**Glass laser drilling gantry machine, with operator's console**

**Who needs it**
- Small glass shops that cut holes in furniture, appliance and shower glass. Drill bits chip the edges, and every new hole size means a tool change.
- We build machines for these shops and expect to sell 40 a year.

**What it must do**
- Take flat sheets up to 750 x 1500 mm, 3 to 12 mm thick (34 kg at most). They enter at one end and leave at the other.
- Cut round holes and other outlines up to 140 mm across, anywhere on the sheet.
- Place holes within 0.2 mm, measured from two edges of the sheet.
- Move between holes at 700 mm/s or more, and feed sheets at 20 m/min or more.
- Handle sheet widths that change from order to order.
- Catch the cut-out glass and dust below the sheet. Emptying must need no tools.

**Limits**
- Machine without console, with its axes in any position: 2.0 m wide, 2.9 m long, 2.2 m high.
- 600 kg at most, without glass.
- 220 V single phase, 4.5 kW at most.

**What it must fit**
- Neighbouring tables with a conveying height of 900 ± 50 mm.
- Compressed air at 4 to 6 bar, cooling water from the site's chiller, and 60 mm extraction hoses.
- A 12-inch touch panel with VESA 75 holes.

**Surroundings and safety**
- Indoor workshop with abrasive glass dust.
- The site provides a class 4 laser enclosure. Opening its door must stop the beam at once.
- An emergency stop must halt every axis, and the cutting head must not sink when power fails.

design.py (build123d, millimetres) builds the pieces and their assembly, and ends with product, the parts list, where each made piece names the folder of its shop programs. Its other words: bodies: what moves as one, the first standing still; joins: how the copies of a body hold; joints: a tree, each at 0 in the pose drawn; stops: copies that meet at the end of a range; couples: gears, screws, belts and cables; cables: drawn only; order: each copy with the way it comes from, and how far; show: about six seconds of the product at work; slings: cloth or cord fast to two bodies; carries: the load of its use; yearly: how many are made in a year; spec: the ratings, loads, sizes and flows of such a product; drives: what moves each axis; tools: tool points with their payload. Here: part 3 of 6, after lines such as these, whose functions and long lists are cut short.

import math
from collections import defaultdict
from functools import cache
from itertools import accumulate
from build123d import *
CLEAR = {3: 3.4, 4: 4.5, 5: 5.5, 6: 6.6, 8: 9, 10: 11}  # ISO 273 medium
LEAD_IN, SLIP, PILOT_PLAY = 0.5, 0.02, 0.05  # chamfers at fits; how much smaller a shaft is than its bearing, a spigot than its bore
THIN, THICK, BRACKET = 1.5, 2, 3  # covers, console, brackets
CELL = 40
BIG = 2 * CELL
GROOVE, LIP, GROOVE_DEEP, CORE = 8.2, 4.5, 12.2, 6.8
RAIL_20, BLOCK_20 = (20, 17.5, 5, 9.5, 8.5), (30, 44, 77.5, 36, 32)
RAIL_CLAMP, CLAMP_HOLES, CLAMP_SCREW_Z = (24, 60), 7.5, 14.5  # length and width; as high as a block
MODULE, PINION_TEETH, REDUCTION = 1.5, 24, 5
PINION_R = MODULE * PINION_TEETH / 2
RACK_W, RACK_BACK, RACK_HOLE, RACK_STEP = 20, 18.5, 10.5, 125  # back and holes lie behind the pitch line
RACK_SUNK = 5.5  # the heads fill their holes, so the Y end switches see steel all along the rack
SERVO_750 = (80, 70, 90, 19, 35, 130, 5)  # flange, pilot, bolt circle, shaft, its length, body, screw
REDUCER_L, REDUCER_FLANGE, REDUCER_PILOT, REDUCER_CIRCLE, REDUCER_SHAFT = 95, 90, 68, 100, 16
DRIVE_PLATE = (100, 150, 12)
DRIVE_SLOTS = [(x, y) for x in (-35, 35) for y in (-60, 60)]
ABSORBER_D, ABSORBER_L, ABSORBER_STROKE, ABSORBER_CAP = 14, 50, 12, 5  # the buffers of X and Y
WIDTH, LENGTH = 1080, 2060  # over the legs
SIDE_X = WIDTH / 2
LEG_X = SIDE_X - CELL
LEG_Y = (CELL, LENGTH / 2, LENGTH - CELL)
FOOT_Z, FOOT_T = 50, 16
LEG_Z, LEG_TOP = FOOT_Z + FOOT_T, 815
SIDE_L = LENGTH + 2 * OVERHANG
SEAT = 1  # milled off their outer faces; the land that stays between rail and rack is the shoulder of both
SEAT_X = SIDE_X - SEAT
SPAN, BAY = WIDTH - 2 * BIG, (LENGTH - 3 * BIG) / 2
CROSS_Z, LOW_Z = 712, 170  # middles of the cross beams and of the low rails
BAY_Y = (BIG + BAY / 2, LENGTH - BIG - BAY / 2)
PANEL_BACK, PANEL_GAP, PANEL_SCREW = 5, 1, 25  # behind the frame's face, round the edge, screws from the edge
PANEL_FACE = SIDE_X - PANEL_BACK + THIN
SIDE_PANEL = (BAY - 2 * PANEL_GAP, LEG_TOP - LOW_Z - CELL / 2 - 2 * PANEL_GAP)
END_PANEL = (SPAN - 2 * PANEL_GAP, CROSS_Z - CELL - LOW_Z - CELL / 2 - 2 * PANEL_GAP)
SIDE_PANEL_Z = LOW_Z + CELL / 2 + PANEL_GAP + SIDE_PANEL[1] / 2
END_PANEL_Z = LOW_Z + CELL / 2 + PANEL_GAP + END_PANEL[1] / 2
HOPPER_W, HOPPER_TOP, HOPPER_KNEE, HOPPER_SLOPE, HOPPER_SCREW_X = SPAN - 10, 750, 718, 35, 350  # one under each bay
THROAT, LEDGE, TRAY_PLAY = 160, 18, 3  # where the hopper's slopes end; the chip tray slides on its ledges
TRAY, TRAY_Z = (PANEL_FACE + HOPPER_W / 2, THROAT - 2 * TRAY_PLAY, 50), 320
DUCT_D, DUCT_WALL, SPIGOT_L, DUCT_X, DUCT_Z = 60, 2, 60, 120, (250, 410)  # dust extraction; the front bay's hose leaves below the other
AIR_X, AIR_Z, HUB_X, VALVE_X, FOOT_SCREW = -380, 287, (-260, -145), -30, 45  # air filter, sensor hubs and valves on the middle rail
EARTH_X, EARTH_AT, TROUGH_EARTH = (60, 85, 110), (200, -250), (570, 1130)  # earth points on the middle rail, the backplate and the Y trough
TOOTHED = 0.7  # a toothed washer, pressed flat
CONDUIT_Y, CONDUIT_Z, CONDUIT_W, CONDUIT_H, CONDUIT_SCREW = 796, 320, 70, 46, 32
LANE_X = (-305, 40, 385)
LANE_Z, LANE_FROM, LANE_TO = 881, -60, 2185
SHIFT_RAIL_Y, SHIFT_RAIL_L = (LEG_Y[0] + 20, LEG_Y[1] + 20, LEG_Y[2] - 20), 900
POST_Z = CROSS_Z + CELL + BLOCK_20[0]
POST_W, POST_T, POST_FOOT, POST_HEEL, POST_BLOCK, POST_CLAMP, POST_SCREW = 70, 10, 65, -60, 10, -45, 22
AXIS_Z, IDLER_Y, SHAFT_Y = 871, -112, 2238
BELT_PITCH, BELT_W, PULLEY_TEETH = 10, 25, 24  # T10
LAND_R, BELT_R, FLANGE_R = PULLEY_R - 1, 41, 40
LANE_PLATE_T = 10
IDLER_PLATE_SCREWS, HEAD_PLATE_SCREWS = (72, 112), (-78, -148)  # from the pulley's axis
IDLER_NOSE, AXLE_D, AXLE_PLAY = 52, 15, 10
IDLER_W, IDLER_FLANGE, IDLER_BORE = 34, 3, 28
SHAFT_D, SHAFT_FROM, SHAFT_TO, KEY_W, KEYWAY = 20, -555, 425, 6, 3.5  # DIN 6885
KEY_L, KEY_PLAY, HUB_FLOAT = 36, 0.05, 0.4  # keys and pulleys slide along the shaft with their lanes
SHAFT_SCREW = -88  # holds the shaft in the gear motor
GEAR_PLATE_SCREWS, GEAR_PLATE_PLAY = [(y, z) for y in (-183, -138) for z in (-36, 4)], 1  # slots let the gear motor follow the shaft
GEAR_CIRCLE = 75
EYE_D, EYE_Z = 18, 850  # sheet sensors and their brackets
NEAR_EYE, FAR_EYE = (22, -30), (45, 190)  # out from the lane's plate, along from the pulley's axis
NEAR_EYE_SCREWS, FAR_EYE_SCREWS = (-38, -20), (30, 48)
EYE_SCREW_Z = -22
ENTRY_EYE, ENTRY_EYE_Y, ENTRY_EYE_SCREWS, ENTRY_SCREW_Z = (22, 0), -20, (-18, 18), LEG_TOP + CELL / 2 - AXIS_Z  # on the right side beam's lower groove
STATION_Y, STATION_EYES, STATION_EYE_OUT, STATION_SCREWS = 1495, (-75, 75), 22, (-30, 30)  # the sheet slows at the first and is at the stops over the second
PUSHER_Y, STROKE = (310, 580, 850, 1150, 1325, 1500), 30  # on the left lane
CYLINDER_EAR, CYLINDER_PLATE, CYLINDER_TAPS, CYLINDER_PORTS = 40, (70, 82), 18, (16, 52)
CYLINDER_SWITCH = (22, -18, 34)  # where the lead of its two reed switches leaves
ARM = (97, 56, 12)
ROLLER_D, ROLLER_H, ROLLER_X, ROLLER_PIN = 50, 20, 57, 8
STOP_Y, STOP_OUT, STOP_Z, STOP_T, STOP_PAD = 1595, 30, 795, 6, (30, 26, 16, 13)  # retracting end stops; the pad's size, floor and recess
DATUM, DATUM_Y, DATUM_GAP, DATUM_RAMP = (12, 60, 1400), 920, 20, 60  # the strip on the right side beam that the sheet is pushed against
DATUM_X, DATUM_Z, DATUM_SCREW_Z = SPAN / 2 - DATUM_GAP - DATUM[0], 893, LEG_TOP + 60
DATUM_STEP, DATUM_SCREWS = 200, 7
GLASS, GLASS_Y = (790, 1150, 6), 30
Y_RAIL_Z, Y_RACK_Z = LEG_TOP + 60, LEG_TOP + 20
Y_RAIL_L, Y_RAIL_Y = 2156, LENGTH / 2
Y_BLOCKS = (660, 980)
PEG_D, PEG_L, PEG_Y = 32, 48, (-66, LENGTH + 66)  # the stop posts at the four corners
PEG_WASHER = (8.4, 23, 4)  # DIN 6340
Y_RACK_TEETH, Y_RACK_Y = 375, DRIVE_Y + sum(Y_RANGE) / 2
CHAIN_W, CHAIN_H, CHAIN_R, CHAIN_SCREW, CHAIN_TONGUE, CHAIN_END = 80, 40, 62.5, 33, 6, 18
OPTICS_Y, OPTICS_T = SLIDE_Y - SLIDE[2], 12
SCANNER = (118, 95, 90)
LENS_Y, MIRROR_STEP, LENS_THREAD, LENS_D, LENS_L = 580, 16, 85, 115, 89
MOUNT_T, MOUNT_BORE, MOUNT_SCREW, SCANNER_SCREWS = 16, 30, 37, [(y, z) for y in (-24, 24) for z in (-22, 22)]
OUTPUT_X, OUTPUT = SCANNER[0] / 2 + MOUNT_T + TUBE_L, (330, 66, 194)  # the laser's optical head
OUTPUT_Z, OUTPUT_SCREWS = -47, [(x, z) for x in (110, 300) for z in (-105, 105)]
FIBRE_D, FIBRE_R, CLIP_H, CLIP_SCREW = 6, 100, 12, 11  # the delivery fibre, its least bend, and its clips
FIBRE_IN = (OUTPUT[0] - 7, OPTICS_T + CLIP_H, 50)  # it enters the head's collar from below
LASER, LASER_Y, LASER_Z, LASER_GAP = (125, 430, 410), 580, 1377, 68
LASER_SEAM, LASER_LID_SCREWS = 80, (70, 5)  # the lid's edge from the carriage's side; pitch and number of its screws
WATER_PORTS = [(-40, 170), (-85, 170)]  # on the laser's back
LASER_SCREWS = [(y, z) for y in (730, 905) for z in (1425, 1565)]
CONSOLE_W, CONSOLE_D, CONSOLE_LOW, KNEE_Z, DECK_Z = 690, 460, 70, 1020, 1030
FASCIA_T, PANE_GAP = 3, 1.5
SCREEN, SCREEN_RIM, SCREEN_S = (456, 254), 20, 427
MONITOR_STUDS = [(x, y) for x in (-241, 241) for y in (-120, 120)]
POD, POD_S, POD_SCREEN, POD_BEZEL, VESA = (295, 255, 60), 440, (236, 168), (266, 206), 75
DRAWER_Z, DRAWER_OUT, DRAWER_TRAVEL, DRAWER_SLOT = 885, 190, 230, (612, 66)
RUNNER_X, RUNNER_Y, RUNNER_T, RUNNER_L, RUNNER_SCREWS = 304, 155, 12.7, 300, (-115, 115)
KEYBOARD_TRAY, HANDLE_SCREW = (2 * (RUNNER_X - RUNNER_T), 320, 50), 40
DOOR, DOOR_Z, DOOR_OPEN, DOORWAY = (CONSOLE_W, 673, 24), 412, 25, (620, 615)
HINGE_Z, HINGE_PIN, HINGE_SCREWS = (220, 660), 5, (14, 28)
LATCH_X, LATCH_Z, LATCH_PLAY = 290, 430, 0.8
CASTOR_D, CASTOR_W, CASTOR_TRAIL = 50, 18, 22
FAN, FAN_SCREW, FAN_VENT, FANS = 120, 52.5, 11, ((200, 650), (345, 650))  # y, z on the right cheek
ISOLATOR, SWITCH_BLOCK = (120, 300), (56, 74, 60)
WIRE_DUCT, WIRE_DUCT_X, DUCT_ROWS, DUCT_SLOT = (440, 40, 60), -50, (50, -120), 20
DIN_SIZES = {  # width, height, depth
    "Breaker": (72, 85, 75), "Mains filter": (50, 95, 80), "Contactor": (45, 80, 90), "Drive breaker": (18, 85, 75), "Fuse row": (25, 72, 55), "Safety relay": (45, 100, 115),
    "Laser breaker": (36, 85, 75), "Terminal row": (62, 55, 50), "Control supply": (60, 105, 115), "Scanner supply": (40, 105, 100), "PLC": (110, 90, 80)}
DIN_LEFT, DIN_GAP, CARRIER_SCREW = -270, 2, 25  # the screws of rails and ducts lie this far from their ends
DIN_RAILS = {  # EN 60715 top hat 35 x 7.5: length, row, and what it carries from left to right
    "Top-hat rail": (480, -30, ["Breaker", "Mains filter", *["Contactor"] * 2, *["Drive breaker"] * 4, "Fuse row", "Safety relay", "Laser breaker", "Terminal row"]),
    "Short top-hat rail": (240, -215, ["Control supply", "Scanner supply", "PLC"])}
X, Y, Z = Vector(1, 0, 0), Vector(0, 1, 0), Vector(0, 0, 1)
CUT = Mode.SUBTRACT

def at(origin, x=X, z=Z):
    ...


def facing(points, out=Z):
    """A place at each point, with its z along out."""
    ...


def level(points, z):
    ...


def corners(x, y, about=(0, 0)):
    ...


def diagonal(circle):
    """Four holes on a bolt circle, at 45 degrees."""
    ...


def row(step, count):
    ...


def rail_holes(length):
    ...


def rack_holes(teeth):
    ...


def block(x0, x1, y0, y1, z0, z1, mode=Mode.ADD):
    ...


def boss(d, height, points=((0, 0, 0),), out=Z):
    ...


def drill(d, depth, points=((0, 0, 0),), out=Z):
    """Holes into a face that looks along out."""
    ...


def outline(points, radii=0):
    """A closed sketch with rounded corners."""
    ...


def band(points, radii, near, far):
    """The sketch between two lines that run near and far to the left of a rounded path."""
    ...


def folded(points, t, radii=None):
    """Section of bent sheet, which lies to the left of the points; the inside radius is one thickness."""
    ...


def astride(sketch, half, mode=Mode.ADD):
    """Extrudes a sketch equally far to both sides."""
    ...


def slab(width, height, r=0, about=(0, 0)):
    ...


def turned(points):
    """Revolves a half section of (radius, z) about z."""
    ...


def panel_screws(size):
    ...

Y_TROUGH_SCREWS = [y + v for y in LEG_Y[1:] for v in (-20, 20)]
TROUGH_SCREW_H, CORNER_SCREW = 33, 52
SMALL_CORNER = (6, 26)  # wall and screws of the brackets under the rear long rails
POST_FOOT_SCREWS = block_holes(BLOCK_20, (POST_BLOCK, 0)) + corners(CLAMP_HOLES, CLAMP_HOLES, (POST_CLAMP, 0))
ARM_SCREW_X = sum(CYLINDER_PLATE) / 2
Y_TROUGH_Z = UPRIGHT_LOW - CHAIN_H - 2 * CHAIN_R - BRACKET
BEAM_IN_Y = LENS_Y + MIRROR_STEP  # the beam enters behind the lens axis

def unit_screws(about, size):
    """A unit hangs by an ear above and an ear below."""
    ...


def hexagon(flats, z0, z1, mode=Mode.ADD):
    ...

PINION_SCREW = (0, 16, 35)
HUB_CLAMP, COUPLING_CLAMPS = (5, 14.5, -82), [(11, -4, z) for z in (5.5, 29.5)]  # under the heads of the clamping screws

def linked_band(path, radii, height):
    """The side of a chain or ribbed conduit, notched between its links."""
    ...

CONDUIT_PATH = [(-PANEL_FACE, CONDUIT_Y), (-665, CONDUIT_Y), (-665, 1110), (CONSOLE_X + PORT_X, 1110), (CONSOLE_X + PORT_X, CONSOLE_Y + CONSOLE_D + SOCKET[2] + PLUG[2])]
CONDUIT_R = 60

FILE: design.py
def make_conduit():
    path, radii, half = [(x + PANEL_FACE, y - CONDUIT_Y) for x, y in CONDUIT_PATH], [CONDUIT_R] * 3, CONDUIT_W / 2
    x, y = path[-1]
    with BuildPart() as conduit:
        astride(linked_band(path, radii, CONDUIT_W), CONDUIT_H / 2)
        block(-4, 0, -half - 2, half + 2, -CONDUIT_SCREW - 7, CONDUIT_SCREW + 7)
        block(x - half - 2, x + half + 2, y, y + 4, -CONDUIT_SCREW - 7, CONDUIT_SCREW + 7)
        astride(band(path, radii, 3 - half, half - 3), CONDUIT_H / 2 - 3, CUT)
        drill(CLEAR[4], 4, [(0, 0, z) for z in (-CONDUIT_SCREW, CONDUIT_SCREW)], X)
        drill(CLEAR[4], 4, [(x, y, z) for z in (-CONDUIT_SCREW, CONDUIT_SCREW)], -Y)
    return conduit.part


# ================================================================ bought parts: conveyor and air
def make_belt():
    """The idler turns about z at the origin, the pulley further along x."""
    run = SHAFT_Y - IDLER_Y
    with BuildPart() as belt:
        with BuildSketch(Plane.XY.offset(-BELT_W / 2)):
            with Locations((run / 2, 0)):
                SlotCenterToCenter(run, 2 * BELT_R)
                SlotCenterToCenter(run, 2 * LAND_R, mode=CUT)  # without teeth
        extrude(amount=BELT_W)
    return belt.part


def make_pulley():
    """It slides along the shaft with its lane; the two bearings shut it and its key in."""
    with BuildPart() as pulley:
        with BuildSketch(Plane.XY.offset(3 - IDLER_W / 2)):
            Circle(LAND_R)
            with PolarLocations(LAND_R, PULLEY_TEETH):
                Polygon((1, -3.6), (1, 3.6), (-2.7, 1.9), (-2.7, -1.9), align=None, mode=CUT)
        extrude(amount=IDLER_W - 6)
        boss(2 * FLANGE_R, 3, [(0, 0, IDLER_W / 2 - 3), (0, 0, -IDLER_W / 2)])
        Cylinder(SHAFT_D / 2 + 1.7, CELL - HUB_FLOAT)
        drill(SHAFT_D, CELL, [(0, 0, CELL / 2)])
        block(-KEY_W / 2, KEY_W / 2, 0, 12.8, -CELL / 2, CELL / 2, CUT)
    return pulley.part


def make_key():
    with BuildPart() as key:
        block(-KEY_W / 2, KEY_W / 2, 0, KEY_W, -KEY_L / 2, KEY_L / 2)
    return key.part


def make_wear_strip():
    """Clips into the groove below z = 0; the belt's teeth slide on it."""
    top = AXIS_Z + LAND_R - LANE_Z - CELL / 2
    half = [(2.6, 0), (2.6, -7), (3.4, -7), (4.7, -LIP), (GROOVE / 2, -LIP), (GROOVE / 2, 0), (18, 0), (18, top + 2), (13.5, top + 2), (13.5, top)]
    with BuildPart() as strip:
        astride(Plane.YZ * outline(half + [(-y, z) for y, z in half[::-1]]), (LANE_TO - LANE_FROM) / 2)
    return strip.part


def make_gear_motor_case():
    """The worm wheel turns about z; the face on z = 0 is screwed on, and the motor hangs toward -y."""
    with BuildPart() as case:
        extrude(slab(100, 92, 8, (0, -6)), -78)
        boss(84, 3, [(0, 0, -78)], -Z)
        boss(60, 22, [(30, -52, -39)], -Y)
        boss(76, 170, [(30, -74, -39)], -Y)
        block(65, 95, -170, -110, -64, -14)  # terminal box
        drill(30.1, 81)
        drill(70.1, 20.2, [(0, 0, -28.9)])
        drill(6, 12, level(diagonal(GEAR_CIRCLE), 0))
    return case.part


def make_gear_motor_output():
    with BuildPart() as wheel:
        turned([(SHAFT_D / 2, SHAFT_SCREW - 6), (16, SHAFT_SCREW - 6), (16, -82), (15, -82), (15, -49), (35, -49), (35, -29), (15, -29), (15, 0), (SHAFT_D / 2, 0)])
        block(-KEY_W / 2, KEY_W / 2, SHAFT_D / 2 - KEYWAY + 0.1, SHAFT_D / 2 + 1, -70, -10)  # its key
        drill(5, 8, [(0, -16, SHAFT_SCREW)], -Y)
    return wheel.part


def make_cylinder_body():
    """Stands on its flange at z = 0 and pushes along z."""
    with BuildPart() as body:
        extrude(slab(2 * CYLINDER_EAR + 16, 30, 3), 10)
        extrude(slab(60, 30, 3), CYLINDER_PLATE[0] - 2)
        drill(20.1, STROKE + 10, [(0, 0, STROKE + 22)])
        drill(10.1, 56, [(x, 0, CYLINDER_PLATE[0] - 2) for x in (-21, 0, 21)])
        drill(CLEAR[6], 10, [(x, 0, 10) for x in (-CYLINDER_EAR, CYLINDER_EAR)])
        drill(5, 4, [(0, -15, z) for z in CYLINDER_PORTS], -Y)
        x, y, z = CYLINDER_SWITCH
        block(x - 3, x + 3, y, -15, z - 20, z + 20)  # reed switches
    return body.part


def make_cylinder_rod():
    back, front = CYLINDER_PLATE
    with BuildPart() as rod:
        block(-30, 30, -15, 16, back, front)
        boss(10, back - 14, [(x, 0, 14) for x in (-21, 0, 21)])
        boss(20, 10, [(0, 0, 12)])
        drill(5, 11, [(x, 16, ARM_SCREW_X) for x in (-CYLINDER_TAPS, CYLINDER_TAPS)], Y)
        drill(6, 11, [(0, 0, front)])
    return rod.part


def make_shoulder_screw():
    with BuildPart() as screw:
        turned([(0, -11), (3, -11), (3, 0), (ROLLER_PIN / 2 - 0.01, 0), (ROLLER_PIN / 2 - 0.01, 16), (6.5, 16), (6.5, 21.5), (0, 21.5)])
        hexagon(4, 18, 21.5, CUT)
    return screw.part


def make_valve_manifold():
    with BuildPart() as manifold:
        block(-55, 55, -20, 20, 0, 10)
        block(-32, 32, -30, 30, 0, 25)
        for x in (-15, 15):
            block(x - 11, x + 11, -35, 35, 25, 60)
            block(x - 10, x + 10, 35, 65, 28, 72)  # solenoid
        drill(CLEAR[6], 10, [(x, 0, 10) for x in (-FOOT_SCREW, FOOT_SCREW)])
    return manifold.part


def make_air_filter():
    with BuildPart() as unit:
        block(-55, 55, -20, 20, 0, 10)
        boss(38, 70, [(0, 0, 10)])
        block(-24, 24, -24, 24, 80, 115)
        boss(32, 35, [(0, 0, 115)])
        boss(36, 16, [(0, -24, 97)], -Y)  # gauge with pressure switch
        drill(CLEAR[6], 10, [(x, 0, 10) for x in (-FOOT_SCREW, FOOT_SCREW)])
    return unit.part


def make_sensor_hub(screw, apart, ear):
    """A distributor for sensor leads, screwed down by two ears."""
    with BuildPart() as hub:
        extrude(slab(2 * apart + 14, 30, 4), ear)
        extrude(slab(2 * apart - 14, 30, 2), 22)
        drill(CLEAR[screw], ear, [(x, 0, ear) for x in (-apart, apart)])
    return hub.part


def make_glass():
    with BuildPart() as glass:
        extrude(slab(*GLASS[:2]), GLASS[2])
    return glass.part


# ================================================================ bought parts: laser and optics
def make_laser_case():
    """From its front lower corner on the side of the carriage."""
    width, depth, height = LASER
    with BuildPart() as case:
        block(-width, 0, 3, depth, 0, height)
        drill(8, 13, [(0, y - LASER_Y, z - LASER_Z) for y, z in LASER_SCREWS], X)
        boss(16, 14, [(x, depth, z) for x, z in WATER_PORTS], Y)
        for z in (0, height):  # the lid's edges and screws
            block(-LASER_SEAM - 0.6, 0.6 - LASER_SEAM, 3, depth, z - 1, z + 1, CUT)
        boss(7, 1.5, [(-LASER_SEAM - 10, depth / 2 + y, height) for y in row(*LASER_LID_SCREWS)])
    return case.part


def make_laser_front():
    width, _, height = LASER
    with BuildPart() as front:
        block(-width, 0, 0, 3, -8, height)
        for z in (35, height - 42):  # handles
            astride(Plane.XY.offset(z) * folded([(-width + 6, 0), (-width + 6, -34), (-6, -34), (-6, 0)], 10, [14, 14]), 6)
        boss(14, 3, [(-55, 0, z) for z in (165, 205, 245)], -Y)  # key switch and lamps
    return front.part


def make_fibre_boot():
    with BuildPart() as boot:
        turned([(0, 0), (16, 0), (16, 25), (12, 30), (9, 100), (0, 100)])
    return boot.part


def make_fibre_clip():
    """The fibre runs along x."""
    with BuildPart() as clip:
        astride(Plane.YZ * outline([(-6, 0), (CLIP_SCREW + 6, 0), (CLIP_SCREW + 6, 3), (6, 3), (6, CLIP_H + 6), (-6, CLIP_H + 6)], [0, 0, 0, 0, 5, 5]), 6)
        drill(FIBRE_D + 0.2, 12, [(6, 0, CLIP_H)], X)
        drill(CLEAR[4], 3, [(0, CLIP_SCREW, 3)])
    return clip.part


def make_optical_head():
    """From the middle of its back at the outlet's end; it lies toward +x and -y."""
    length, depth, height = OUTPUT
    with BuildPart() as head:
        block(8, length, -depth, 0, -height / 2, height / 2)
        with Locations(*[(length / 2 + 4 + x, -depth / 2 - 4, height / 2) for x in row(20, 15)]):
            Box(8, depth - 8, 10, mode=CUT)  # cooling ribs
        block(2 * FIBRE_IN[0] - length, length, 0, FIBRE_IN[1] + 7, FIBRE_IN[2], FIBRE_IN[2] + 30)  # the fibre's collar
    return head.part


def make_optical_head_flange():
    _, depth, height = OUTPUT
    axis = (0, BEAM_IN_Y - OPTICS_Y + OPTICS_T, -OUTPUT_Z)
    with BuildPart() as flange:
        block(0, 8, -depth, 0, -height / 2, height / 2)
        boss(MOUNT_BORE - 0.05, 10, [axis], -X)  # beam expander
        drill(14, 8, [Vector(axis) - X * 10], -X)
    return flange.part


def make_optical_head_ear():
    with BuildPart() as ear:
        block(OUTPUT_SCREWS[0][0] - 15, OUTPUT_SCREWS[-1][0] + 15, -6, 0, -8, 8)
        drill(CLEAR[5], 6, [(x, -6, 0) for x, _ in OUTPUT_SCREWS[::2]], -Y)
    return ear.part


def make_scan_head():
    """About the second mirror, on the lens axis; the beam enters from +x."""
    width, depth, height = SCANNER
    with BuildPart() as case:
        Box(width, depth, height)
        chamfer(case.edges(), 2)
        boss(MOUNT_BORE - 0.05, 5, [(width / 2, MIRROR_STEP, 0)], X)
        drill(14, width / 2, [(width / 2 + 5, MIRROR_STEP, 0)], X)
        block(-17, 17, -14, 28, -height / 2, 12, CUT)
        drill(22, 30, [(0, MIRROR_STEP, 42)])
        drill(22, 30, [(-47, 0, 0)], -X)
        drill(LENS_THREAD, 10, [(0, 0, -height / 2)], -Z)  # M85 x 1
        drill(5, 12, [(width / 2, MIRROR_STEP + y, z) for y, z in SCANNER_SCREWS], X)
        for x in (12, 34):  # plugs
            block(x - 4, x + 4, -depth / 2 - 4, 0 - depth / 2, -32, -2)
    return case.part


def make_galvo_stator():
    with BuildPart() as stator:
        boss(22, 30)
        drill(4.05, 28, out=-Z)
        drill(8.3, 16.1, [(0, 0, 22.05)])
    return stator.part


def make_galvo_mirror(width, length):
    with BuildPart() as rotor:
        turned([(0, -4), (2, -4), (2, 6), (4, 6), (4, 22), (2, 22), (2, 27), (0, 27)])
        block(-width / 2, width / 2, -1, 1, -3 - length, -3)
    return rotor.part


def make_field_lens():
    r, thread = LENS_D / 2, LENS_THREAD / 2
    with BuildPart() as barrel:
        turned([(30, 8), (thread, 8), (thread, 0), (45, 0), (45, -32), (r, -42), (r, 2 - LENS_L), (r - 2, -LENS_L), (50, -LENS_L), (50, -50), (30, -30)])
    return barrel.part


def make_lens_glass():
    with BuildPart() as glass:
        boss(100, 10, [(0, 0, -85)])
    return glass.part


def make_beacon_base():
    with BuildPart() as base:
        turned([(4, -14), (11, -14), (11, 0), (45, 0), (45, 8), (30, 20), (4, 20)])
    return base.part


def make_beacon_dome():
    with BuildPart() as dome:
        boss(58, 64, [(0, 0, 20)])
        fillet(dome.edges().sort_by(Axis.Z)[-1], 12)
    return dome.part


# ================================================================ bought parts: console
def make_panel_body(collar):
    """Switch, buzzer or socket for a 22 mm hole, with its collar on z = 0."""
    with BuildPart() as body:
        turned([(0, -38), (9, -38), (9, -18), (11, -18), (11, 0), (14.5, 0), (14.5, collar - 1), (13.5, collar), (0, collar)])
    return body.part


def make_button_body():
    with BuildPart() as body:
        add(make_panel_body(8))
        drill(16.1, 12, [(0, 0, 8)])
    return body.part


def make_button_cap():
    with BuildPart() as cap:
        boss(16, 11)
        fillet(cap.edges().sort_by(Axis.Z)[-1], 2)
    return cap.part


def make_mushroom():
    with BuildPart() as head:
        revolve(Plane.XZ * outline([(0, 0), (8, 0), (8, 13), (19, 13), (19, 22), (0, 25)], [0, 0, 0, 1, 5, 0]), Axis.Z)
    return head.part


def make_usb_socket():
    with BuildPart() as socket:
        add(make_panel_body(2))
        block(-6.3, 6.3, -2.6, 2.6, -8, 2, CUT)  # USB A
    return socket.part


def make_gland():
    with BuildPart() as gland:
        turned([(6.2, -9), (10, -9), (10, 0), (13, 0), (13, 20), (9, 27), (6.2, 27)])
    return gland.part


def make_isolator():
    """The switch block lies behind the wall; its bush stands out through a 22 mm hole."""
    width, height, depth = SWITCH_BLOCK
    with BuildPart() as switch:
        extrude(Plane.XY.offset(-THICK) * slab(width, height, 3), -depth)
        boss(22, THICK + 10, [(0, 0, -THICK)])
    return switch.part


def make_isolator_knob():
    with BuildPart() as knob:
        extrude(slab(60, 60, 4), 14)
        block(-24, 24, -6, 6, 14, 34)
        drill(22, 11, out=-Z)
    return knob.part

def make_monitor():
    with BuildPart() as monitor:
        extrude(slab(SCREEN[0] + 2 * SCREEN_RIM, SCREEN[1] + 2 * SCREEN_RIM, 3), FASCIA_T)
        extrude(slab(SCREEN[0] + 4, SCREEN[1] + 4, 3), -45)
        extrude(slab(SCREEN[0] + 2 * PANE_GAP, SCREEN[1] + 2 * PANE_GAP), FASCIA_T, mode=CUT)
        boss(4, 10, level(MONITOR_STUDS, 0), -Z)
    return monitor.part


def make_display(size):
    with BuildPart() as display:
        extrude(slab(*size), FASCIA_T)
    return display.part


def make_touch_panel():
    with BuildPart() as touch:
        extrude(slab(*POD_BEZEL, 4), FASCIA_T)
        extrude(slab(POD_SCREEN[0] + 8, POD_SCREEN[1] + 16, 3), -35)
        extrude(slab(VESA + 20, VESA + 20, 5), -POD[2])
        extrude(slab(POD_SCREEN[0] + 2 * PANE_GAP, POD_SCREEN[1] + 2 * PANE_GAP), FASCIA_T, mode=CUT)
        drill(4, 10, level(corners(VESA / 2, VESA / 2), -POD[2]), -Z)
    return touch.part


CASTOR_AXLE = (CASTOR_TRAIL, 0, CASTOR_D / 2 - CONSOLE_LOW)


def make_castor_head():
    with BuildPart() as head:
        turned([(0, -8.6), (8.5, -8.6), (8.5, -6.5), (6, -6.5), (6, -4), (18, -4), (18, 0), (5, 0), (5, 14), (4, 15), (0, 15)])
    return head.part


def make_castor_fork():
    with BuildPart() as fork:
        astride(Plane.XZ * outline([(-12, -4.1), (14, -53), (32, -53), (12, -4.1)], [0, 6, 6, 0]), 13)
        block(-30, 40, -11, 11, -60, -6.4, CUT)
        boss(36, 2.3, [(0, 0, -6.4)])
        drill(12.1, 3, [(0, 0, -4)])
        block(10, 59, -12, 12, -18.5, -15.5)  # brake pedal, which doesn't move
        boss(6, 30, [Vector(CASTOR_AXLE) - Y * 15], Y)
    return fork.part


def make_castor_wheel():
    with BuildPart() as wheel:
        Cylinder(CASTOR_D / 2, CASTOR_W)
        fillet(wheel.edges().filter_by(GeomType.CIRCLE), 3.6)
        Cylinder(7, 21.8)
        Cylinder(3.05, 21.8, mode=CUT)
    return wheel.part


def make_runner_outer():
    """Along z, with its back on x = 0; a lug ends the travel."""
    with BuildPart() as rail:
        block(-10, 0, -17.5, 17.5, -RUNNER_L / 2, RUNNER_L / 2)
        block(-8.5, -1.2, -14, 14, -RUNNER_L / 2, RUNNER_L / 2, CUT)
        block(-10, -8.5, -10.6, 10.6, -RUNNER_L / 2, RUNNER_L / 2, CUT)
        block(-4.5, 0, 5, 10, RUNNER_L / 2 - DRAWER_TRAVEL - 10, RUNNER_L / 2 - DRAWER_TRAVEL - 5)
        drill(CLEAR[4], 1.2, [(0, 0, z) for z in RUNNER_SCREWS], X)
    return rail.part


def make_runner_inner():
    with BuildPart() as rail:
        block(-RUNNER_T, -5, -10.5, 10.5, -RUNNER_L / 2, RUNNER_L / 2)
        block(-8.4, -5, -13.9, 13.9, -RUNNER_L / 2, RUNNER_L / 2)
        block(-5, -2, 5, 10, RUNNER_L / 2 - 5, RUNNER_L / 2)
        drill(4, RUNNER_T - 5, [(-RUNNER_T, 0, z) for z in RUNNER_SCREWS], -X)
        drill(9, RUNNER_T - 5, [(-RUNNER_T, 0, RUNNER_SCREWS[0] + DRAWER_OUT)], -X)  # for the driver
    return rail.part


def make_drawer_handle():
    with BuildPart() as handle:
        astride(Plane.XZ * folded([(HANDLE_SCREW + 6, 0), (HANDLE_SCREW + 6, 24), (-HANDLE_SCREW - 6, 24), (-HANDLE_SCREW - 6, 0)], 10, [12, 12]), 7)
        drill(4, 10, [(x, 0, 0) for x in (-HANDLE_SCREW, HANDLE_SCREW)], -Z)
    return handle.part


def make_hinge_frame_leaf():
    """The pin runs along z; the leaf lies on x = HINGE_PIN and reaches toward +y."""
    with BuildPart() as leaf:
        block(1, HINGE_PIN, 0, 24, -40, 40)
        Cylinder(HINGE_PIN, 80)
        block(-6, 6, -6, HINGE_PIN + 0.3, -15.1, 15.1, CUT)
        Cylinder(2.5, 80)
        drill(CLEAR[4], 4, [(HINGE_PIN, HINGE_SCREWS[0], z) for z in (-HINGE_SCREWS[1], HINGE_SCREWS[1])], X)
    return leaf.part


def make_hinge_door_leaf():
    with BuildPart() as leaf:
        block(1, HINGE_PIN, -22, -HINGE_PIN - 0.3, -40, 40)
        block(1, HINGE_PIN, -22, 0, -15, 15)
        Cylinder(HINGE_PIN, 30)
        drill(5.1, 30, [(0, 0, 15)])
        drill(CLEAR[4], 4, [(HINGE_PIN, 2 - HINGE_SCREWS[0], z) for z in (-HINGE_SCREWS[1], HINGE_SCREWS[1])], X)
    return leaf.part


TONGUE_DEEP = DOOR[2] + THICK + LATCH_PLAY


def make_latch_case():
    with BuildPart() as case:
        extrude(slab(26, 84, 5, (0, 22)), 4)
        boss(22, 18, out=-Z)
        drill(10.1, 22, [(0, 0, 4)])
        block(-1.5, 10, -1.5, 10, 1, 4, CUT)  # a quarter turn
    return case.part


def make_latch_handle():
    with BuildPart() as handle:
        extrude(Plane.XY.offset(4.1) * slab(18, 70, 4, (0, 24)), 8)
        boss(10, TONGUE_DEEP + 4.1, [(0, 0, 4.1)], -Z)
        block(-1.5, 1.5, 0, 9, 1.5, 4.1)
        boss(14, 3, [(0, 0, -18.1)], -Z)
        drill(5, 8, [(0, 0, -TONGUE_DEEP)], -Z)
        block(-1, 1, -4, 4, 6, 13, CUT)  # keyhole
    return handle.part


def make_latch_tongue():
    with BuildPart() as tongue:
        extrude(slab(18, 50, 6, (0, 16)), 3)
        chamfer(tongue.edges().group_by(Axis.Z)[-1], 1.8)  # draws the door shut
        drill(CLEAR[5], 3, out=-Z)
    return tongue.part


def make_fan():
    with BuildPart() as fan:
        extrude(slab(FAN, FAN, 5), 38)
        drill(FAN - 5, 38, out=-Z)
        boss(45, 36)
        with PolarLocations(0, 5):
            with Locations(Location((38, 0, 18), (35, 0, 0))):
                Box(41, 30, 2)
        drill(4, 12, level(corners(FAN_SCREW, FAN_SCREW), 0), -Z)
    return fan.part


def make_panel_unit(size):
    """A drive, computer or supply, with cooling slots and a row of plugs on its front."""
    width, height, depth = size
    with BuildPart() as unit:
        extrude(slab(width, height, 3), depth - 10)
        extrude(slab(width - 10, height + 24, 3), 4)
        block(-width / 2 + 8, width / 2 - 8, -height / 2 + 8, 0, 0, depth)
        with Locations(*[(0, height / 2, depth / 2 + z) for z in row(10, int(depth // 10) - 3)]):
            Box(width - 16, 6, 4, mode=CUT)
        drill(CLEAR[4], 4, level(unit_screws((0, 0), size), 4))
    return unit.part


def make_din_rail(name):
    half = DIN_RAILS[name][0] / 2
    with BuildPart() as rail:
        astride(Plane.YZ * outline([(-13.5, 0), (13.5, 0), (13.5, 6.5), (17.5, 6.5), (17.5, 7.5), (12.5, 7.5), (12.5, 1), (-12.5, 1), (-12.5, 7.5), (-17.5, 7.5), (-17.5, 6.5), (-13.5, 6.5)]), half)
        drill(CLEAR[4], 1, [(s * (half - CARRIER_SCREW), 0, 1) for s in (-1, 1)])
    return rail.part


def make_din_unit(name):
    """Two spring catches snap over the rail's edges."""
    width, height, depth = DIN_SIZES[name]
    catch = [(16, 7.5), (16, 26), (17.5, 26), (17.5, 6.5), (17, 6.5), (17, 5.5), (18, 3), (19, 3), (19, 26), (21, 26), (21, 3)]
    half = catch + [(height / 2, 3), (height / 2, depth - 15), (22.5, depth - 15), (22.5, depth)]
    with BuildPart() as unit:
        astride(Plane.YZ * outline(half + [(-y, z) for y, z in half[::-1]]), width / 2)
        drill(4, 5, [(x, y, depth - 15) for x in row(12, int(width // 12)) for y in row(height - 5, 2)])  # terminals
    return unit.part


def make_earth_lug():
    with BuildPart() as lug:
        extrude(slab(12, 20, 5, (0, 4)), 1)
        block(-3, 3, 10, 22, 0, 7)
        drill(6.4, 1, out=-Z)
    return lug.part


def make_wire_duct():
    length, width, depth = WIRE_DUCT
    with BuildPart() as duct:
        block(-length / 2, length / 2, -width / 2, width / 2, 0, depth)
        block(-length, length, 2 - width / 2, width / 2 - 2, 2, depth, CUT)
        with Locations(*[(x, 0, depth) for x in row(DUCT_SLOT, int(length // DUCT_SLOT))]):
            Box(8, width, 2 * depth - 20, mode=CUT)
        drill(CLEAR[4], 2, [(x, 0, 2) for x in row(length - 2 * CARRIER_SCREW, 2)])
    return duct.part


def make_standoff():
    with BuildPart() as post:
        hexagon(5.5, 0, 10)
        boss(3, 6, out=-Z)
        drill(3, 7, [(0, 0, 10)])
    return post.part


# ================================================================ where each copy sits, and how it gets there
# Every screw in the conveyor and on the moving axes is set with thread locker.
places, bodies, joins, joints, couples, drives, stops, slings = defaultdict(list), {"base": []}, [], [], [], [], [], []
SIDES = (-1, 1)


def fit(piece, spots, body="base"):
    """Notes copies of a piece at the given places, and gives their names."""
    names = []
    for spot in [spots] if isinstance(spots, Location) else spots:
        places[piece].append(spot)
        names.append(f"{piece}-{len(places[piece])}")
    bodies.setdefault(body, []).extend(names)
    return names


def put(copies, way=None, travel=60):
    return {"put": copies} if way is None else {"put": copies, "from": [round(v, 5) for v in way], "travel": travel}


def aside(name, steps, way, travel):
    """Built on the bench first, then fitted as one."""
    return [{"group": name, "steps": steps}, put([f"@{name}"], way, travel)]


def way_of(place, direction=Z):
    return (place * Pos(direction)).position - place.position


def screws(piece, points, out=Z, body="base", on=Location()):
    """Screws with their heads at the points, driven in against out."""
    return put(fit(piece, [on * spot for spot in facing(points, out)], body), way_of(on, out), int(piece.rpartition("x")[2]) + 12)


def slot_nuts(points, out, along, travel):
    """Nuts in the groove behind the points, slid in from its end."""
    return put(fit("Slot nut M6", [at(Vector(p) - out * LIP, along, out) for p in points]), along, travel)


def moved(points, shift):
    return [Vector(p) + shift for p in points]


def join(kind, first, others):
    joins.extend([first[0], other, kind] for other in others)


def joint(name, kind, on, moves, point, axis, **more):
    joints.append({"name": name, "type": kind, "on": on, "moves": moves, "at": list(Vector(point)), "axis": list(axis), **more})


def lock_nuts(size, points, out, body="base"):
    return put(fit(f"Lock nut M{size}", facing(points, out), body), out, 20)


def fix_to(sheet, piece, points, out, body="base", on=Location()):
    """Clinch nuts are pressed into a sheet and studs are welded to it, before it is coated."""
    copies = fit(piece, [on * spot for spot in facing(points, out)], body)
    join("weld" if piece == "Earth stud" else "press", sheet, copies)
    return put(copies, way_of(on, out), 20)


def earth_lugs(points, out, body="base", on=Location()):
    """On earth studs, each with its barrel downward or toward -y."""
    spots = [on * spot * Rot(0, 0, 180 * (way_of(spot, Y).dot(Y + Z) > 0)) for spot in facing(points, out)]
    return [put(fit(piece, [spot * Pos(0, 0, z) for spot in spots], body), way_of(on, out), 20) for piece, z in (("Earth lug", 1), ("Lock nut M6", 2))]


def earth_points(points, out, heading, body="base"):
    """Lugs on anodised metal, with their barrels along heading; the washer's teeth cut through the coat."""
    spots = [at(p, heading.cross(out), out) for p in points]
    steps = [put(fit("Toothed washer M6", spots, body), out, 20), put(fit("Earth lug", [spot * Pos(0, 0, TOOTHED) for spot in spots], body), out, 20)]
    return steps + [screws("Button screw M6x12", moved(points, out * (TOOTHED + 1)), out, body)]


def buffer(piece, point, out, stands_out):
    """A shock absorber, screwed into the gantry at the point and locked by its nut."""
    absorber = fit(piece, facing([Vector(point) + out * (stands_out - ABSORBER_STROKE - ABSORBER_CAP)], out), "gantry")
    return absorber, [put(absorber, out, ABSORBER_L), put(fit("Buffer nut", facing([point], out), "gantry"), out, 35)]


def rail_steps(piece, size, length, place, body, screw):
    return [put(fit(piece, place, body), way_of(place)), screws(screw, [(x, 0, size[1] - size[4]) for x in rail_holes(length)], Z, body, place)]


def rack_steps(piece, teeth, place, body):
    return [put(fit(piece, place, body), way_of(place)), screws("Screw M5x25", [(x, -RACK_HOLE, RACK_W - RACK_SUNK) for x in rack_holes(teeth)], Z, body, place)]


def bearing(piece, place, outer_body, inner_body):
    return fit(f"{piece} outer ring", place, outer_body) + fit(f"{piece} inner ring", place, inner_body)


def end_switches(points, out, gap, thickness, body):
    """Each stands with its face the gap before a plate, between two nuts."""
    nuts = [put(fit("Switch nut", facing(moved(points, out * far), out), body), way, 45) for far, way in ((gap - 4, -out), (gap + thickness, out))]
    return [put(fit("End switch", facing(points, out), body), out, 70), *nuts]


def through(step, *moves):
    """The same step, by several straight moves from its place outward."""
    return {"put": step["put"], "path": [[round(v, 3) for v in move] for move in moves]}


def drag_chain(name, place, fixed, moving, bodies_at_ends):
    reach = CHAIN_R + CHAIN_H / 2
    first = fit("Chain end", place * Pos(-fixed, -reach), bodies_at_ends[0])
    last = fit("Chain end", place * at((-moving, reach, 0), X, -Z), bodies_at_ends[1])
    links = fit(f"{name} chain", place, bodies_at_ends[0])
    slings.append([*links, *bodies_at_ends])
    return links + first + last


def end_screws(points, axis, length, ends=SIDES):
    """Their heads stand out of a profile's ends, to lie behind the lips of the legs' grooves."""
    return [screws("Button screw M8x25", moved(points, axis * s * (length / 2 + LIP)), axis * s) for s in ends]


PANELS = [("Conduit panel", SIDE_PANEL, at((PANEL_BACK - SIDE_X, BAY_Y[0], SIDE_PANEL_Z), -Y, -X)), ("Side panel", SIDE_PANEL, at((PANEL_BACK - SIDE_X, BAY_Y[1], SIDE_PANEL_Z), -Y, -X)),
          ("Front panel", END_PANEL, at((0, PANEL_BACK, END_PANEL_Z), X, -Y)), ("Rear panel", END_PANEL, at((0, LENGTH - PANEL_BACK, END_PANEL_Z), -X, Y)),
          ("Tray panel", SIDE_PANEL, at((SIDE_X - PANEL_BACK, BAY_Y[1], SIDE_PANEL_Z), Y, X)), ("Vent panel", SIDE_PANEL, at((SIDE_X - PANEL_BACK, BAY_Y[0], SIDE_PANEL_Z), Y, X))]
MID_RAIL_Y, LOW_TOP = LEG_Y[1] - CELL / 2, LOW_Z + CELL / 2
DATUM_HOLES = [(SPAN / 2, DATUM_Y + v, DATUM_SCREW_Z) for v in row(DATUM_STEP, DATUM_SCREWS)]


def hopper_holes(y, side):
    return [(x, y + side * CELL, CROSS_Z + 20) for x in (-HOPPER_SCREW_X, HOPPER_SCREW_X)]


def hopper(k, y):
    place = Pos(0, y, TRAY_Z)
    back, front = fit("Hopper back", place), fit("Hopper front", place * Rot(0, 0, 180))
    spigot, cheeks = fit("Duct spigot", at((DUCT_X, y + THROAT / 2, DUCT_Z[1]), X, Y)), fit("Hopper cheek", [at((s * (HOPPER_W - THIN) / 2, y, TRAY_Z), Y, X) for s in SIDES])
    join("weld", back, spigot + cheeks)  # TIG, all round
    join("weld", front, cheeks)
    steps = aside(f"hopper {k + 1}", [put(back), put(spigot, Y), put(cheeks[:1], -X), put(front, X), put(cheeks[1:], X)], -Z, HOPPER_TOP + 20)
    return steps + [screws("Button screw M6x12", moved(hopper_holes(LEG_Y[k + (side < 0)], side), Y * side * THIN), side * Y) for side in SIDES]


def long_rails(s):
    """The front rail closes the middle leg's key hole, so a bracket holds the rear one there."""
    x, y, z, (wall, hole) = s * (SIDE_X - CELL / 2), BAY_Y[1] - BAY / 2, LOW_Z - CELL / 2, SMALL_CORNER
    front, rear = ([put(fit("Long rail", at((x, middle - BAY / 2, LOW_Z), X, Y))), *end_screws([(x, middle, LOW_Z)], Y, BAY, ends)] for middle, ends in zip(BAY_Y, (SIDES, [1])))
    steps = aside(f"long rail {s + 2}", front, -Z, LOW_Z) + aside(f"long rail {s + 3}", rear + [slot_nuts([(x, y + hole, z)], -Z, -Y, 50)], -Z, LOW_Z)
    steps += [slot_nuts([(x, y, z - hole)], Y, -Z, LOW_Z), put(fit("Small corner bracket", at((x, y, z), -X)), -Z)]
    return steps + [screws("Screw M6x16", [(x, y + hole, z - wall)], -Z), screws("Screw M6x16", [(x, y + wall, z - hole)], Y)]


def middle_rail_units():
    units, earths = [("Air filter", AIR_X), *[("Base sensor hub", x) for x in HUB_X], ("Valve manifold", VALVE_X)], [(x, MID_RAIL_Y, LOW_TOP) for x in EARTH_X]
    holes = [(x + u, MID_RAIL_Y, LOW_TOP) for _, x in units for u in (-FOOT_SCREW, FOOT_SCREW)]
    steps = [slot_nuts(holes + earths, Z, -X, 600), *[put(fit(piece, at((x, MID_RAIL_Y, LOW_TOP))), Z) for piece, x in units]]
    return steps + [screws("Screw M6x20", moved(holes, Z * 10)), *earth_points(earths, Z, -Y)]


def frame():
    """The three cross beams are sawn as one pack, so the side beams lie parallel."""
    steps = [put(fit("Side beam", [at((s * LEG_X, (LENGTH - s * SIDE_L) / 2, LEG_TOP + CELL), s * X, s * Y) for s in SIDES]))]
    feet = [(s * LEG_X, y) for y in (LEG_Y[1], LEG_Y[0], LEG_Y[2]) for s in SIDES]
    for k, (x, y) in enumerate(feet):
        leg = [put(fit("Leg", at((x, y, LEG_Z)))), screws("Button screw M8x25", level(corners(20, 20, (x, y)), LEG_TOP + LIP))]
        steps += aside(f"leg {k + 1}", leg, Y if y > LEG_Y[1] else -Y, 1250 if y == LEG_Y[1] else 250)
    for k, (y, rail_y) in enumerate(zip(LEG_Y, SHIFT_RAIL_Y)):
        top = at((0, rail_y, CROSS_Z + CELL))
        beam = [put(fit("Cross beam", at((-SPAN / 2, y, CROSS_Z), Y, X))), put(fit("Cross strip", top * Pos(0, 0, -LIP)), X, SPAN)]
        beam += [slot_nuts(hopper_holes(y, side), side * Y, X, SPAN) for side in ((1,), SIDES, (-1,))[k]]
        beam += rail_steps("Lane rail", RAIL_20, SHIFT_RAIL_L, top, "base", "Screw M5x20")
        riders = fit("Guide block 20", [top * Pos(x + POST_BLOCK, 0) for x in LANE_X]) + fit("Rail clamp", [top * Pos(x + POST_CLAMP, 0) for x in LANE_X])
        riders += fit("Rail bellows", [top * Pos((left + POST_FOOT + right + POST_HEEL) / 2, 0) for left, right in zip(LANE_X, LANE_X[1:]) if k == 1])
        beam += [put(riders, X, SPAN)]
        steps += aside(f"cross beam {k + 1}", beam + end_screws([(0, u, z) for u, z in corners(20, 20, (y, CROSS_Z))], X, SPAN), -Z, CROSS_Z + 50)
    for y, out in ((0, -Y), (LENGTH, Y)):
        brackets = [at((s * LEG_X, y, LEG_TOP), -out.Y * X) for s in SIDES]
        above = [Vector(s * LEG_X + u, y, LEG_TOP) + out * CORNER_SCREW for s in SIDES for u in (-20, 20)]
        behind = [Vector(s * LEG_X + u, y, LEG_TOP - CORNER_SCREW) for s in SIDES for u in (-20, 20)]
        steps += [slot_nuts(above, -Z, out, 70), slot_nuts(behind, out, -Z, LEG_TOP), put(fit("Corner bracket", brackets), out, 100)]
        steps += [screws("Screw M6x20", moved(above, Z * -10), -Z), screws("Screw M6x20", moved(behind, out * 10), out)]
    steps += [slot_nuts([(SIDE_X, y, Y_TROUGH_Z - CORNER_SCREW) for y in Y_TROUGH_SCREWS], X, -Z, LEG_TOP)]
    blocks, jams = [], []
    for _, size, place in PANELS:
        for x, y in panel_screws(size):
            side = math.copysign(1, x)
            spot = place * at((side * (size[0] / 2 + PANEL_GAP), y, PANEL_BACK - CELL / 2), -side * Y, -side * X)
            blocks += fit("Panel block", spot)
            jams += [put(fit("Set screw M5x12", spot * Pos(0, 0, 12 - GROOVE_DEEP)), way_of(spot), 55)]
    steps += [put(blocks, -Z, LEG_TOP), *jams]
    for k, y in enumerate(BAY_Y):
        steps += hopper(k, y)
    for k, y in enumerate((CELL / 2, MID_RAIL_Y, LENGTH - CELL / 2)):
        rail = [put(fit("Cross rail", at((-SPAN / 2, y, LOW_Z), Y, X)))]
        if y == MID_RAIL_Y:
            rail += middle_rail_units()
        steps += aside(f"cross rail {k + 1}", rail + end_screws([(0, y, LOW_Z)], X, SPAN), -Z, LOW_Z)
    steps += long_rails(-1) + long_rails(1)
    steps += [put(fit("Foot plate", facing(level(feet, FOOT_Z))), -Z), screws("Screw M8x30", [(*p, FOOT_Z) for foot in feet for p in corners(20, 20, foot)], -Z)]
    for k, (x, y) in enumerate(feet):
        steps += aside(f"foot {k + 1}", [put(fit("Levelling foot", at((x, y, 0)))), put(fit("Nut M16", at((x, y, FOOT_Z - 14.8))), Z, 80)], -Z, 70)
    return steps


def side_guides():
    """Rail and rack are pressed against the land between them while their screws are tightened."""
    steps = []
    for s in SIDES:
        rail, rack = at((s * SEAT_X, Y_RAIL_Y, Y_RAIL_Z), Y, s * X), at((s * SEAT_X, Y_RACK_Y, Y_RACK_Z - RACK_HOLE), -s * Y, s * X)
        posts, inside = [(s * SEAT_X, y, Y_RAIL_Z) for y in PEG_Y], [(s * SPAN / 2, y, Y_RAIL_Z) for y in PEG_Y]
        steps += [put(fit("Rail strip", rail * Pos(0, 0, SEAT - LIP)), -Y, SIDE_L), put(fit("Rack strip", rack * Pos(0, -RACK_HOLE, SEAT - LIP)), -Y, SIDE_L)]
        steps += rail_steps("Y rail", RAIL_20, Y_RAIL_L, rail, "base", "Screw M5x18") + rack_steps("Y rack", Y_RACK_TEETH, rack, "base")
        steps += [put(fit("Guide block 20", [rail * Pos(y - Y_RAIL_Y, 0) for y in Y_BLOCKS], "gantry"), -Y, 1200)]
        steps += [slot_nuts(DATUM_HOLES, -X, -Y, SIDE_L) if s > 0 else slot_nuts([(-SPAN / 2, SHAFT_Y + y, AXIS_Z + z) for y, z in GEAR_PLATE_SCREWS], X, Y, 120)]
        steps += [put(fit("Stop post", facing(posts, s * X)), s * X, BIG + 10), put(fit("Thick washer M8", facing(inside, -s * X)), -s * X), screws("Screw M8x20", moved(inside, X * -PEG_WASHER[2] * s), -s * X)]
    return steps


def datum():
    """On the frame, so the sheet's zero stays where it is when the lanes are shifted."""
    face = moved(DATUM_HOLES, X * (DATUM_X - SPAN / 2))
    steps = [put(fit("Datum spacer", [Pos(p) for p in moved(DATUM_HOLES, X * -DATUM_GAP / 2)]), -X), put(fit("Datum strip", at((DATUM_X + DATUM[0] / 2, DATUM_Y, DATUM_Z), X, Y)), -X)]
    return steps + [put(fit("Washer M6", facing(face, -X)), -X), screws("Screw M6x45", moved(face, X * -1.6), -X)]


def cylinder(name, place, screw, pulls=False):
    """A guided air cylinder, 20 bore and 10 rod at 5 bar; one that pulls rests run out."""
    body, rod = fit("Cylinder body", place), fit("Cylinder rod", place * Pos(0, 0, STROKE * pulls), name)
    joint(name, "slide", "base", name, place.position, way_of(place, -Z if pulls else Z), range=[0, STROKE])
    drives.append({"joint": name, "by": body + rod, "rated": 105 if pulls else 140, "peak": 118 if pulls else 157, "speed": 100})
    stops.extend({"joint": name, "at": end, "between": rod + body} for end in (0, STROKE))
    return [put(body + rod, way_of(place), 40), screws(screw, [(x, 0, 10) for x in (-CYLINDER_EAR, CYLINDER_EAR)], Z, "base", place)]


PUSHER_X = LANE_X[0] - CELL / 2


def pushers():
    """They shift with the left lane, and draw their rollers in against the sheet's edge."""
    steps = []
    for k, y in enumerate(PUSHER_Y):
        name, arm = f"pusher {k + 1}", at((PUSHER_X - STROKE, y, LANE_Z + 16), -X)
        pin = arm * Pos(ROLLER_X, 0, ARM[2])
        steps += cylinder(name, at((PUSHER_X, y, LANE_Z), -Y, -X), "Screw M6x20", pulls=True)
        steps += [put(fit("Pusher arm", arm, name), Z), screws("Screw M5x16", [(ARM_SCREW_X, v, ARM[2] - 5) for v in (-CYLINDER_TAPS, CYLINDER_TAPS)], Z, name, arm)]
        steps += [put(fit("Pusher roller", pin, f"roller {k + 1}"), Z), put(fit("Shoulder screw", pin, name), Z)]
        joint(f"roller {k + 1}", "hinge", name, f"roller {k + 1}", pin.position, Z)
    return steps


def sheet_sensor(x, y):
    face = at((x, y, EYE_Z + 46), X, -Z)
    return [put(fit("Sheet sensor", face) + fit("Sheet sensor lens", face), -Z, 60), put(fit("Sensor nut", face * Pos(0, 0, 20)), Z, 45), put(fit("Sensor nut", face * Pos(0, 0, 24 + BRACKET)), -Z, 45)]


def lane_eyes(k, x):
    """On the left and middle lanes; the right one has none."""
    half, outer, steps = CELL / 2, CELL / 2 + LANE_PLATE_T, []
    for piece, y, eye, holes in [("Near eye bracket", IDLER_Y, NEAR_EYE, NEAR_EYE_SCREWS), ("Far eye bracket", SHAFT_Y, FAR_EYE, FAR_EYE_SCREWS)]:
        steps += [put(fit(piece, at((x + outer, y, AXIS_Z), X, -Y)), X), screws("Button screw M5x10", [(x + outer + BRACKET, y + v, AXIS_Z + EYE_SCREW_Z) for v in holes], X)]
        steps += sheet_sensor(x + outer + eye[0], y + eye[1])
    if k == 1:
        steps += [put(fit("Station eye bracket", at((x + half, STATION_Y, LANE_Z), X, -Y)), X), screws("Button screw M6x12", [(x + half + BRACKET, STATION_Y + v, LANE_Z) for v in STATION_SCREWS], X)]
        steps += [step for v in STATION_EYES for step in sheet_sensor(x + half + STATION_EYE_OUT, STATION_Y + v)]
    return steps


def end_stop(name, x, s):
    side = x + s * CELL / 2
    foot = at((side + s * STOP_OUT, STOP_Y, STOP_Z), s * Y)
    floor = foot * Pos(0, 0, CYLINDER_PLATE[1] + STOP_PAD[2])
    steps = [put(fit("Stop bracket", at((side, STOP_Y, STOP_Z), s * X, -s * Y)), s * X)]
    steps += [screws("Screw M6x16", [(side + s * STOP_T, STOP_Y + v, LANE_Z) for v in (-CYLINDER_EAR, CYLINDER_EAR)], s * X), *cylinder(name, foot, "Screw M6x16")]
    return steps + [put(fit("Stop pad", foot * Pos(0, 0, CYLINDER_PLATE[1]), name), Z), put(fit("Washer M6", floor, name), Z), screws("Screw M6x25", [(0, 0, 1.6)], Z, name, floor)]


POST_YS = [y + v for y in SHIFT_RAIL_Y for v in (-POST_SCREW, POST_SCREW)]


def lane(k, x):
    """Built up on the drive shaft, which lines up its bearings before the head plates are tightened.

    A lane shifts across the table to suit the sheet, and three rail clamps lock it; it counts as part of the base."""
    idler_body, half, outer, along_shaft = f"idler {k + 1}", CELL / 2, CELL / 2 + LANE_PLATE_T, SHAFT_TO - x + 60
    near, far = at((x, IDLER_Y, AXIS_Z), Y, X), at((x, SHAFT_Y, AXIS_Z), Y, X)
    plate_ys = [IDLER_Y + y for y in IDLER_PLATE_SCREWS] + [SHAFT_Y + y for y in HEAD_PLATE_SCREWS]
    stop_side, ears = (1, 0, -1)[k], (-CYLINDER_EAR, CYLINDER_EAR)
    nut_ys = {-1: POST_YS + [y + v for y in PUSHER_Y for v in ears if k == 0], 1: [STATION_Y + v for v in STATION_SCREWS if k == 1]}
    profile, strip = fit("Lane profile", at((x, LANE_FROM, LANE_Z), X, Y)), fit("Wear strip", at((x, (LANE_FROM + LANE_TO) / 2, LANE_Z + half), Y))
    join("snap", strip, profile)
    bed = [put(profile), put(strip, Z, 30), put(fit("Strip stop", at((x, LANE_TO, LANE_Z), X, Y)), Y), screws("Button screw M8x25", [(x, LANE_TO + BRACKET, LANE_Z)], Y)]
    bed += [slot_nuts([(x + s * half, y, LANE_Z) for y in plate_ys + nut_ys[s] + [STOP_Y + v for v in ears if s == stop_side]], s * X, -Y, LANE_TO - LANE_FROM) for s in SIDES]

    def head_plate(s):
        head = fit("Head plate left", far * Pos(0, 0, -outer)) if s < 0 else fit("Head plate right", at((x + outer, SHAFT_Y, AXIS_Z), -Y, -X))
        rings = bearing("Shaft bearing", at((x + s * half, SHAFT_Y, AXIS_Z), Y, s * X), "base", "drive shaft")
        join("press", rings, head)
        return aside(f"head plate {k + 1}{'ab'[s > 0]}", [put(head), put(rings, -s * X, 20)], X, along_shaft)

    def idler_plate(s):
        return [put(fit("Idler plate", near * Pos(0, 0, min(s * half, s * outer))), s * X, 40), screws("Screw M6x20", [(x + s * outer, y, LANE_Z) for y in plate_ys], s * X)]

    idler, axle = fit("Idler", near, idler_body), fit("Idler axle", near)
    wheel = [put(idler)]
    for s in SIDES:
        rings = bearing("Idler bearing", at((x + s * IDLER_W / 2, IDLER_Y, AXIS_Z), Y, -s * X), idler_body, "base")
        join("press", rings, idler)
        wheel += [put(rings, s * X, 20)]
    wheel += [put(axle, X, 80), *[put(fit("Idler spacer", at((x + s * IDLER_W / 2, IDLER_Y, AXIS_Z), Y, s * X)), s * X, 30) for s in SIDES]]
    pulley, belt = fit("Pulley", far, "drive shaft"), fit("Belt", near)
    steps = head_plate(-1) + [put(fit("Key", far * Pos(0, SHAFT_D / 2 - KEYWAY), "drive shaft"), Z, 20), put(pulley, X, along_shaft)]
    steps += aside(f"lane {k + 1}", bed, X, 80) + idler_plate(-1) + aside(f"idler {k + 1} set", wheel, X, 80) + head_plate(1) + idler_plate(1)
    steps += [{"put": belt, "in_place": "threaded"}]  # threaded round both wheels and closed by its pins
    steps += [put(fit("Idler guard", near), -Y, 100), screws("Screw M5x60", [(x + u, IDLER_Y - IDLER_NOSE - THICK, AXIS_Z) for u in row(CELL + LANE_PLATE_T, 2)], -Y)]
    joint(idler_body, "hinge", "base", idler_body, near.position, -X)
    couples.append({"follows": idler_body, "drive": "conveyor", "between": idler + pulley, "belt": belt[0]})
    return steps + (lane_eyes(k, x) if k < 2 else []) + (end_stop(f"end stop {k // 2 + 1}", x, stop_side) if stop_side else [])


def conveyor():
    """It is lowered onto its posts as one, and the gear plate is screwed on where the shaft puts it."""
    place = at((-SPAN / 2, SHAFT_Y, AXIS_Z), Y, X)
    case, output = fit("Gear motor case", place), fit("Gear motor output", place, "drive shaft")
    joint("conveyor", "hinge", "base", "drive shaft", place.position, -X)
    drives.append({"joint": "conveyor", "by": case + output, "rated": 16, "peak": 30, "speed": 560})  # 200 W at 1400 rpm through 15:1
    motor = [put(fit("Gear plate", place)), put(case + output, -X), screws("Screw M6x20", level(diagonal(GEAR_CIRCLE), LANE_PLATE_T), Z, "base", place)]
    bench, steps = [put(fit("Drive shaft", at((SHAFT_FROM, SHAFT_Y, AXIS_Z), Y, X), "drive shaft"))], []
    for k, x in enumerate(LANE_X):
        bench += lane(k, x)
        steps += [through(put(fit("Lane post", [at((x, y, POST_Z), X, -Y) for y in SHIFT_RAIL_Y])), Z * 20, X * -30, Z * 150)]
        steps += [screws("Screw M5x16", [(x + u, y + v, POST_Z + POST_T) for y in SHIFT_RAIL_Y for u, v in POST_FOOT_SCREWS])]
        steps += [screws("Screw M6x25", [(x + POST_CLAMP, y - RAIL_20[0] / 2 - 25, CROSS_Z + CELL + CLAMP_SCREW_Z) for y in SHIFT_RAIL_Y], -Y)]
    bench += pushers() + aside("gear motor", motor, -X, 130) + [put(fit("Set screw M5x6", place * at((0, (SLIP - SHAFT_D) / 2 - 6, SHAFT_SCREW), X, -Y), "drive shaft"), -Z, 20)]
    group, lowered = aside("conveyor set", bench, Z, 350)
    steps += [group, through(lowered, X * 12, Z * 350), screws("Screw M6x20", [(x - CELL / 2 - POST_T, y, LANE_Z) for x in LANE_X for y in POST_YS], -X)]
    return steps + [screws("Screw M6x20", level(GEAR_PLATE_SCREWS, LANE_PLATE_T), Z, "base", place)]


def entry_eye():
    """On the frame and outside the datum line, it halts a sheet that comes in too far to the right, wherever the lanes stand."""
    holes = [(SPAN / 2, ENTRY_EYE_Y + v, AXIS_Z + ENTRY_SCREW_Z) for v in ENTRY_EYE_SCREWS]
    steps = [slot_nuts(holes, -X, -Y, 120), put(fit("Entry eye bracket", at((SPAN / 2, ENTRY_EYE_Y, AXIS_Z), -X, Y)), Z)]
    steps += [screws("Button screw M6x12", moved(holes, X * -BRACKET), -X)]
    return steps + sheet_sensor(SPAN / 2 - ENTRY_EYE[0], ENTRY_EYE_Y + ENTRY_EYE[1])


def rack_drive(name, place, body, axis, slide, rack):
    """750 W servo motor, 5:1 reducer and pinion on a slotted plate; +y of the place points at the rack."""
    wheel, rotor_body, motor = f"{name} pinion", f"{name} rotor", place * Pos(0, 0, -REDUCER_L)
    out = way_of(place)
    output, hub, pinion = fit("Reducer output", place, wheel), fit("Reducer input", place, rotor_body), fit("Pinion", place, wheel)
    stator, rotor = fit("Servo 750 stator", motor, body), fit("Servo 750 rotor", motor, rotor_body)
    join("clamp", hub, rotor)
    bench = [put(fit("Reducer case", place, body) + output + hub), put(fit("Drive plate", place, body), out, 80)]
    bench += [screws("Screw M6x16", level(diagonal(REDUCER_CIRCLE), DRIVE_PLATE[2] - 6.5), Z, body, place), put(pinion, out, 40)]
    bench += [put(fit("Set screw M5x6", place * at(PINION_SCREW, X, Y), wheel), way_of(place, Y), 20), put(stator + rotor, -out)]
    bench += [screws("Screw M5x20", level(diagonal(SERVO_750[2]), -8), -Z, body, motor), {**screws("Screw M5x16", [HUB_CLAMP], X, rotor_body, place), "travel": 60}]
    for part in (wheel, rotor_body):
        joint(part, "hinge", body, part, place.position, axis)
    couples.append({"follows": wheel, "drive": slide, "ratio": 180 / (math.pi * PINION_R), "between": pinion + [rack], "unit": True})
    couples.append({"follows": rotor_body, "drive": wheel, "ratio": REDUCTION, "between": hub + output, "unit": True})
    washers = put(fit("Washer M8", [place * spot for spot in facing(level(DRIVE_SLOTS, 0), -Z)], body), -out)
    return aside(f"{name} drive", bench, -out, 400) + [washers, screws("Screw M8x30", level(DRIVE_SLOTS, -1.6), -Z, body, place)]
